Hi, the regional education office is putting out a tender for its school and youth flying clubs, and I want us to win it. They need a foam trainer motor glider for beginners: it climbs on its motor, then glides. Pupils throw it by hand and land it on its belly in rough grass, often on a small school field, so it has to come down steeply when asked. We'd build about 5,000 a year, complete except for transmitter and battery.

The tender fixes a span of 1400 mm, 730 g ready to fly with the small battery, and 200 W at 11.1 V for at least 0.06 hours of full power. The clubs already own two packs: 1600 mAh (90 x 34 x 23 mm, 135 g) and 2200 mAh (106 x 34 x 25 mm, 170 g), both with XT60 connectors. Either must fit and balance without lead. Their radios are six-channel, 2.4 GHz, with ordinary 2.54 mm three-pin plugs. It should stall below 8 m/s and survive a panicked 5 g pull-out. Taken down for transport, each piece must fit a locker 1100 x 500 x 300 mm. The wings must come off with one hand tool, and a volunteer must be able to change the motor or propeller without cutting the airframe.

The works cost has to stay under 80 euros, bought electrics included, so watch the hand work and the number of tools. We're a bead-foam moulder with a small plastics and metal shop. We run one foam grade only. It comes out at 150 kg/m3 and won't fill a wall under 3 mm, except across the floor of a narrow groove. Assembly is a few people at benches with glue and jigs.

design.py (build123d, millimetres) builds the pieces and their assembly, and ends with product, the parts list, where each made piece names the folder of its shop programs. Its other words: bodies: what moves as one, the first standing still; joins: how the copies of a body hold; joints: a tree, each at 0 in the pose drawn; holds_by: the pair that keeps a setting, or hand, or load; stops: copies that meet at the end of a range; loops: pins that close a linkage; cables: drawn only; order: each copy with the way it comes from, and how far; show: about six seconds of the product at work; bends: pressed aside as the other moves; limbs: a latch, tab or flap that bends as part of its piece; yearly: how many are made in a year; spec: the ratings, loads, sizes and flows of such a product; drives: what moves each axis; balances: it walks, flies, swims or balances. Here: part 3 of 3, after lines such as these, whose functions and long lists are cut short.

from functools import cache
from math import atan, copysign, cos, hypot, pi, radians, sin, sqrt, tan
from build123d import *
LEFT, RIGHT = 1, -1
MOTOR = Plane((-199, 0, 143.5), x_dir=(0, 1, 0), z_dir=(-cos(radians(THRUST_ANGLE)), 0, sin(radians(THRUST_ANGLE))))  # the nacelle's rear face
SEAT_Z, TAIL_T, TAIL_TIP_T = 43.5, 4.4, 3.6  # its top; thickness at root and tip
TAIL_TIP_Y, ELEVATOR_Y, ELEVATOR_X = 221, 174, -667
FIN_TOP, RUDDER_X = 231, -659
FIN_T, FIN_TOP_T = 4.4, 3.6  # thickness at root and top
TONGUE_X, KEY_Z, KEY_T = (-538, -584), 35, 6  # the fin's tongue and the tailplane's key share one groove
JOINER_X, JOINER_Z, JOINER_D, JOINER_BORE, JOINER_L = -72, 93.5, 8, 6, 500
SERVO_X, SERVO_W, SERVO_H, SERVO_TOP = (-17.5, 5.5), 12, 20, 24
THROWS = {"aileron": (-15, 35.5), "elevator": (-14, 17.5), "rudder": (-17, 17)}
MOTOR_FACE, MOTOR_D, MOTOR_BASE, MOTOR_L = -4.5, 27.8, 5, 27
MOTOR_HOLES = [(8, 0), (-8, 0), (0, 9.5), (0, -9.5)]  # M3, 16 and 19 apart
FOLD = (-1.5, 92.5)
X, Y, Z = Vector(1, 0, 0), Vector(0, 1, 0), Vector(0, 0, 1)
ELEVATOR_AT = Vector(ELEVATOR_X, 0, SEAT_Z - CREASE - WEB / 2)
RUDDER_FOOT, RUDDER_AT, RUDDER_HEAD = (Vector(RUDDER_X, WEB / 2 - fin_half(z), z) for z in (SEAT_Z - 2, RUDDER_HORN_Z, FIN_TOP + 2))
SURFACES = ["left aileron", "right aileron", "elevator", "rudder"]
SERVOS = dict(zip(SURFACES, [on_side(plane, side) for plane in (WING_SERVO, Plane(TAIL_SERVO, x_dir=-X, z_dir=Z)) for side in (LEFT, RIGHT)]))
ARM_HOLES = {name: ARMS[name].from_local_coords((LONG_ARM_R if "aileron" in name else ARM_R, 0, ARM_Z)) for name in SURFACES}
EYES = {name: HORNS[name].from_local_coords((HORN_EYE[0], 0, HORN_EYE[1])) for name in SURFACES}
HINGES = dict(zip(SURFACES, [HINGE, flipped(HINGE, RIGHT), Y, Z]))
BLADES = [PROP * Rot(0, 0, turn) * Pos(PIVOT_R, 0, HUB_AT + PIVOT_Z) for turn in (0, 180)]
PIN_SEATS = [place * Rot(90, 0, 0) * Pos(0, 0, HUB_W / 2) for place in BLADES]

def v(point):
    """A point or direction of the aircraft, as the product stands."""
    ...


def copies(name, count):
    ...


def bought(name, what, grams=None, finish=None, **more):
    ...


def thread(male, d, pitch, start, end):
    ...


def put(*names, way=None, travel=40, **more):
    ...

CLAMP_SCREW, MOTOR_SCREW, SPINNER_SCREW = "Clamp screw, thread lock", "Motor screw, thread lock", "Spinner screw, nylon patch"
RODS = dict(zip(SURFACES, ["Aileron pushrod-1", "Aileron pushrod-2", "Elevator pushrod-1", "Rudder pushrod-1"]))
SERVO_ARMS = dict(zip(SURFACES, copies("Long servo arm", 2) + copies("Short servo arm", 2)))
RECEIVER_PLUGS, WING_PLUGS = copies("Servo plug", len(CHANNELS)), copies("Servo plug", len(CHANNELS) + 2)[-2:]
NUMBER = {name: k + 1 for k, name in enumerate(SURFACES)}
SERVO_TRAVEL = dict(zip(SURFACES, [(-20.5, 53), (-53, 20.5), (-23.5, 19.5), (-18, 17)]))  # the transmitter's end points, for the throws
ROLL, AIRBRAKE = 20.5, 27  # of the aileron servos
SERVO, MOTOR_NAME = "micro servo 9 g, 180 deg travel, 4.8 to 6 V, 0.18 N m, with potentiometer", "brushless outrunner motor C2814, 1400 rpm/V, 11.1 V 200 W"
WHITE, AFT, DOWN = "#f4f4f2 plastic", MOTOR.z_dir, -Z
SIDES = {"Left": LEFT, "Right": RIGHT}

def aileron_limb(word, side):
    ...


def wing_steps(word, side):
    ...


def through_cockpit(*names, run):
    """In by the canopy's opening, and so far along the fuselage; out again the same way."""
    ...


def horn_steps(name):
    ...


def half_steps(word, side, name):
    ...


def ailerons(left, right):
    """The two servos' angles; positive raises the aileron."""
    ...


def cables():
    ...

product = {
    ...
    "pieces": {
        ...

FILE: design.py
        **bought("Servo", SERVO, 8.5, "#2444a8 plastic"), **bought("Long servo arm", SERVO, 0.5, WHITE), **bought("Short servo arm", SERVO, 0.5, WHITE),
        **bought("Motor stator", MOTOR_NAME, 28, "copper", threads=[thread(False, 3, 0.5, (x, y, 0), (x, y, -MOTOR_BASE)) for x, y in MOTOR_HOLES]),
        **bought("Motor rotor", MOTOR_NAME, 22, "aluminium"),
        **bought("Battery", "lithium-polymer battery 3S 11.1 V 1.6 Ah 20C", 135, "#3a4a8a plastic"),
        **bought("Battery pad", "self-adhesive hook-and-loop tape 20 x 90, both halves", 1.4, "black fabric", material="fabric"),
        **bought("Battery strap", "hook-and-loop strap 16 x 150", 1.5, "black fabric", material="fabric"),
        **bought("Speed controller", "brushless speed controller board 30 A, 2 to 3S, with 5 V 2 A regulator and low-voltage cut-off", 29, "#1f7a3a plastic"),  # 4 g of it is the phase wires' slack
        **bought("Battery plug", "XT60 socket 60 A", 3.4, "yellow plastic"), **bought("Controller plug", "XT60 plug 60 A", 3.4, "yellow plastic"),
        **bought("Bullet connector", "3.5 mm bullet connector pair 35 A, in heat shrink", 1.1, "black plastic"),
        **bought("Receiver", "six-channel 2.4 GHz radio receiver, 5 V, with aerial", 7, "#303030 plastic"),
        **bought("Servo plug", "three-pin servo plug 2.54 mm 3 A", 0.4, "black plastic"), **bought("Aileron socket", "three-pin servo socket 2.54 mm 3 A", 0.6, "black plastic"),
    },
    "bodies": {
        "frame": ["Left fuselage half-1"],
        **{f"{name} arm": [arm] for name, arm in SERVO_ARMS.items()},
        **{f"{name} rod": [RODS[name], f"Wire clamp-{k}", f"{CLAMP_SCREW}-{k}"] for name, k in NUMBER.items()},
        "rotor": ["Motor rotor-1", "Collet-1", "Cone ring-1", "Propeller hub-1", "Propeller washer-1", "Propeller nut-1", *copies("Blade pin", 2), *copies("Pin clip", 2), "Spinner-1", f"{SPINNER_SCREW}-1"],
        **{f"blade {k}": [f"Propeller blade-{k}"] for k in (1, 2)},
    },
    "joins": [
        *[[name, "Left fuselage half-1", "glue"] for name in ("Right fuselage half-1", "Magnet-1", "Magnet-3", "Lower longeron-1", "Upper longeron-1", "Mount cheek-1", "Aileron socket-1", "Speed controller-1", "Elevator guide tube-1", "Servo-3", "Battery tray-1", "Belly skid-1", "Fin-1", "Tailplane-1")],
        *[[name, "Right fuselage half-1", "glue"] for name in ("Magnet-4", "Lower longeron-2", "Upper longeron-2", "Mount cheek-2", "Aileron socket-2", "Rudder guide tube-1", "Servo-4", "Battery tray-1", "Belly skid-1", "Fin-1", "Tailplane-1")],
        *[[name, f"{word} wing-1", "glue"] for k, word in enumerate(SIDES, 1) for name in (f"{word} spar cover-1", f"Wing spar-{k}", f"Clamp block-{k}", f"Magnet-{k + 4}", f"Servo-{k}", f"Horn-{k}")],
        *[[f"{word} servo fairing-1", f"{word} spar cover-1", "glue"] for word in SIDES],  # double-sided tape
        *[["Servo cover-1", f"{word} fuselage half-1", "glue"] for word in SIDES],  # double-sided tape
        ["Horn-3", "Tailplane-1", "glue"], ["Horn-4", "Fin-1", "glue"], ["Fin-1", "Tailplane-1", "glue"],
        ["Tailplane spar-1", "Tailplane-1", "glue"], ["Fin spar-1", "Fin-1", "glue"],
        ["Canopy tongue-1", "Canopy-1", "glue"], ["Magnet-2", "Canopy-1", "glue"],
        ["Magnet-1", "Magnet-2", "magnet"], ["Magnet-3", "Magnet-5", "magnet"], ["Magnet-4", "Magnet-6", "magnet"],
        *[[f"Insert-{k}", f"Clamp block-{k}", "press"] for k in (1, 2)],  # knurled and set hot
        *[[f"Clamp block-{k}", "Wing joiner-1", "clamp"] for k in (1, 2)],
        *[[f"Pin clip-{k}", f"Blade pin-{k}", "snap"] for k in (1, 2)],
        ["Collet-1", "Motor rotor-1", "clamp"],  # shut by the nut and the cone, and drawn as it is made, still open
        ["Cone ring-1", "Propeller hub-1", "press"],
        ["Battery strap-1", "Battery-1", "tie"], ["Battery strap-1", "Battery tray-1", "tie"],  # the strap shuts by hook and loop
        ["Battery pad-1", "Battery tray-1", "glue"], ["Receiver-1", "Servo cover-1", "glue"],  # the receiver's hook-and-loop pad pulls apart
        # Plugs hold by their sprung contacts and pull apart by hand
        ["Battery plug-1", "Controller plug-1", "press"],
        *[[name, "Receiver-1", "press"] for name in RECEIVER_PLUGS],
        *[[name, f"Aileron socket-{k}", "press"] for k, name in enumerate(WING_PLUGS, 1)],
    ],
    "joints": [
        *[{"name": f"{name} servo", "type": "hinge", "on": "frame", "moves": f"{name} arm", "at": v(SERVOS[name].from_local_coords((0, 0, SERVO_TOP - 2))), "axis": v(SERVOS[name].z_dir), "range": SERVO_TRAVEL[name]} for name in SURFACES],
        *[{"name": f"{name} link", "type": "hinge" if "aileron" in name else "ball", "on": f"{name} arm", "moves": f"{name} rod", "at": v(ARM_HOLES[name]), "axis": v(SERVOS[name].z_dir)} for name in SURFACES],
        {"name": "propeller", "type": "hinge", "on": "frame", "moves": "rotor", "at": v(MOTOR.from_local_coords((0, 0, MOTOR_FACE - 10))), "axis": v(-AFT)},
        *[{"name": f"blade fold {k}", "type": "hinge", "on": "rotor", "moves": f"blade {k}", "at": v(place.position), "axis": v(-Plane(place).y_dir), "range": FOLD, "holds_by": "load"} for k, place in enumerate(BLADES, 1)],
    ],
    "stops": [{"joint": f"blade fold {k}", "at": at, "between": [f"Propeller blade-{k}", "Propeller hub-1"]} for k in (1, 2) for at in FOLD],
    "limbs": [
        *[aileron_limb(word, side) for word, side in SIDES.items()],
        {"name": "elevator", "of": "Tailplane-1", "box": [[-710, -ELEVATOR_Y, KEY_Z], [ELEVATOR_X, ELEVATOR_Y, SEAT_Z + 2]], "at": v(ELEVATOR_AT), "axis": v(Y), "range": THROWS["elevator"], "with": ["Horn-3"]},
        {"name": "rudder", "of": "Fin-1", "box": [[-712, -FIN_T, SEAT_Z], [RUDDER_X, FIN_T, FIN_TOP + 2]], "at": v(RUDDER_AT), "axis": v((RUDDER_HEAD - RUDDER_FOOT).normalized()), "range": THROWS["rudder"], "with": ["Horn-4"]},
    ],
    "loops": [{"between": [f"{name} rod", name], "at": v(EYES[name]), "axis": v(HINGES[name])} for name in SURFACES],
    "bends": [["Elevator pushrod-1", "Elevator guide tube-1"], ["Rudder pushrod-1", "Rudder guide tube-1"]],
    "drives": [
        *[{"joint": f"{name} servo", "by": [f"Servo-{k}", SERVO_ARMS[name]], "rated": 0.12, "peak": 0.18, "speed": 500} for name, k in NUMBER.items()],
        {"joint": "propeller", "by": ["Motor stator-1", "Motor rotor-1"], "rated": 0.12, "peak": 0.15, "speed": 72000},  # 18 A, and 22 A from a fresh pack; 12,000 rpm under load
    ],
    # Rail 1: battery, 11.1 V, 32 A at most, by the XT60 pair (60 A) to the speed controller (30 A), which stands in the air outlet. Pulling this plug is the stop; there is no switch.
    #   As on such models there is no fuse: the controller cuts off at low voltage, and the battery is charged outside, on a balancing charger.
    #   Motor, 18 A: three phase wires from the controller, up the pylon and through the bullet connectors there. It brakes electrically, and has no encoder.
    # Rail 2: the controller's regulator, 5 V 2 A, by the throttle lead to the receiver. Losing the signal cuts the motor.
    #   Elevator and rudder servos, 0.15 A each in flight and 0.5 A stalled: their own leads to the receiver. Each has its driver and potentiometer inside.
    #   Aileron servos, the same: each lead runs through the ribs to the socket in its wing's seat, and from there to a channel of its own.
    "cables": cables(),
    "order": [
        *half_steps("Left", LEFT, "elevator"),
        put("Battery tray-1", "Magnet-1", "Speed controller-1", *copies("Bullet connector", 3), way=-Y, travel=60),  # the connectors are joined outside, as the motor goes in
        {"group": "right half", "steps": half_steps("Right", RIGHT, "rudder")},
        put("@right half", way=-Y, travel=60), put("Belly skid-1", way=DOWN),
        {"group": "motor", "steps": [put("Motor mount-1"), put("Motor stator-1", "Motor rotor-1", way=-AFT), put(*copies(MOTOR_SCREW, 4), way=AFT, travel=15)]},
        put("@motor", way=AFT, travel=50), put("Mount screw-1", way=Y, travel=15), put("Mount screw-2", way=-Y, travel=15),
        {"group": "fin", "steps": [put("Fin-1"), put("Fin spar-1", way=Y, travel=15), *horn_steps("rudder")]},
        put("@fin", way=-X, travel=200), put(f"{CLAMP_SCREW}-4", way=Z, travel=8),
        {"group": "tailplane", "steps": [put("Tailplane-1"), put("Tailplane spar-1", way=DOWN, travel=15), *horn_steps("elevator")]},
        put("@tailplane", way=-X, travel=140), put(f"{CLAMP_SCREW}-3", way=Y, travel=8),
        {"group": "propeller", "steps": [
            put("Propeller hub-1"), put("Cone ring-1", way=-AFT, travel=15), put(*copies("Propeller blade", 2), way=AFT, travel=20),
            *[step for k, seat in enumerate(PIN_SEATS, 1) for step in (put(f"Blade pin-{k}", way=Plane(seat).z_dir, travel=15), put(f"Pin clip-{k}", way=AFT, travel=8))],
        ]},
        put("Collet-1", way=AFT), put("@propeller", way=AFT), put("Propeller washer-1", way=AFT), put("Propeller nut-1", way=AFT), put("Spinner-1", way=AFT), put(f"{SPINNER_SCREW}-1", way=AFT),
        through_cockpit("Servo cover-1", run=12), through_cockpit("Receiver-1", run=32), *[through_cockpit(name, run=15) for name in RECEIVER_PLUGS],
        put("Wing joiner-1", way=Y, travel=JOINER_L),
        *wing_steps("Left", LEFT), *wing_steps("Right", RIGHT),
        through_cockpit("Battery pad-1", run=-5), through_cockpit("Battery-1", run=-38), put("Battery strap-1", in_place="wound"),  # the strap is laid under the tray before the halves close, and only shut here
        {"group": "battery lead", "steps": [put("Controller plug-1"), put("Battery plug-1", way=-X, travel=12)]},
        put("@battery lead", way=Z, travel=120),
        {"group": "canopy", "steps": [put("Canopy-1"), put("Canopy tongue-1", "Magnet-2", way=DOWN)]},
        put("@canopy", way=(-0.5, 0, 1), travel=80, turn={"at": v((222, 0, 68)), "axis": v(Y), "angle": 22}),
    ],
    "show": [
        {"move": {"propeller": 1440}, "seconds": 1.2, "steady": True},
        {"move": {"propeller": 2880, **ailerons(ROLL, -ROLL), "rudder servo": SERVO_TRAVEL["rudder"][0], "elevator servo": SERVO_TRAVEL["elevator"][0]}, "seconds": 1.2, "steady": True},
        {"move": {"propeller": 4680, **ailerons(-ROLL, ROLL), "rudder servo": SERVO_TRAVEL["rudder"][1], "elevator servo": SERVO_TRAVEL["elevator"][1]}, "seconds": 1.5, "steady": True},
        {"move": {"propeller": 5400, **{f"{name} servo": 0 for name in SURFACES}}, "seconds": 1},
        {"move": {"blade fold 1": 88, "blade fold 2": 88, **ailerons(AIRBRAKE, AIRBRAKE)}, "seconds": 1},
        {"move": ailerons(SERVO_TRAVEL["left aileron"][1], AIRBRAKE - ROLL), "seconds": 0.8},
    ],
    # It balances at 74 mm with that battery fully forward; one of 2200 mAh is set 30 mm back on the pad. In foam of 150 kg/m3 it weighs 814 g
    "spec": {"size": [1400, 966, None], "grams": 730, "volts": 11.1, "watts": 200, "run_hours": 0.06, "use": "outdoor"},
}
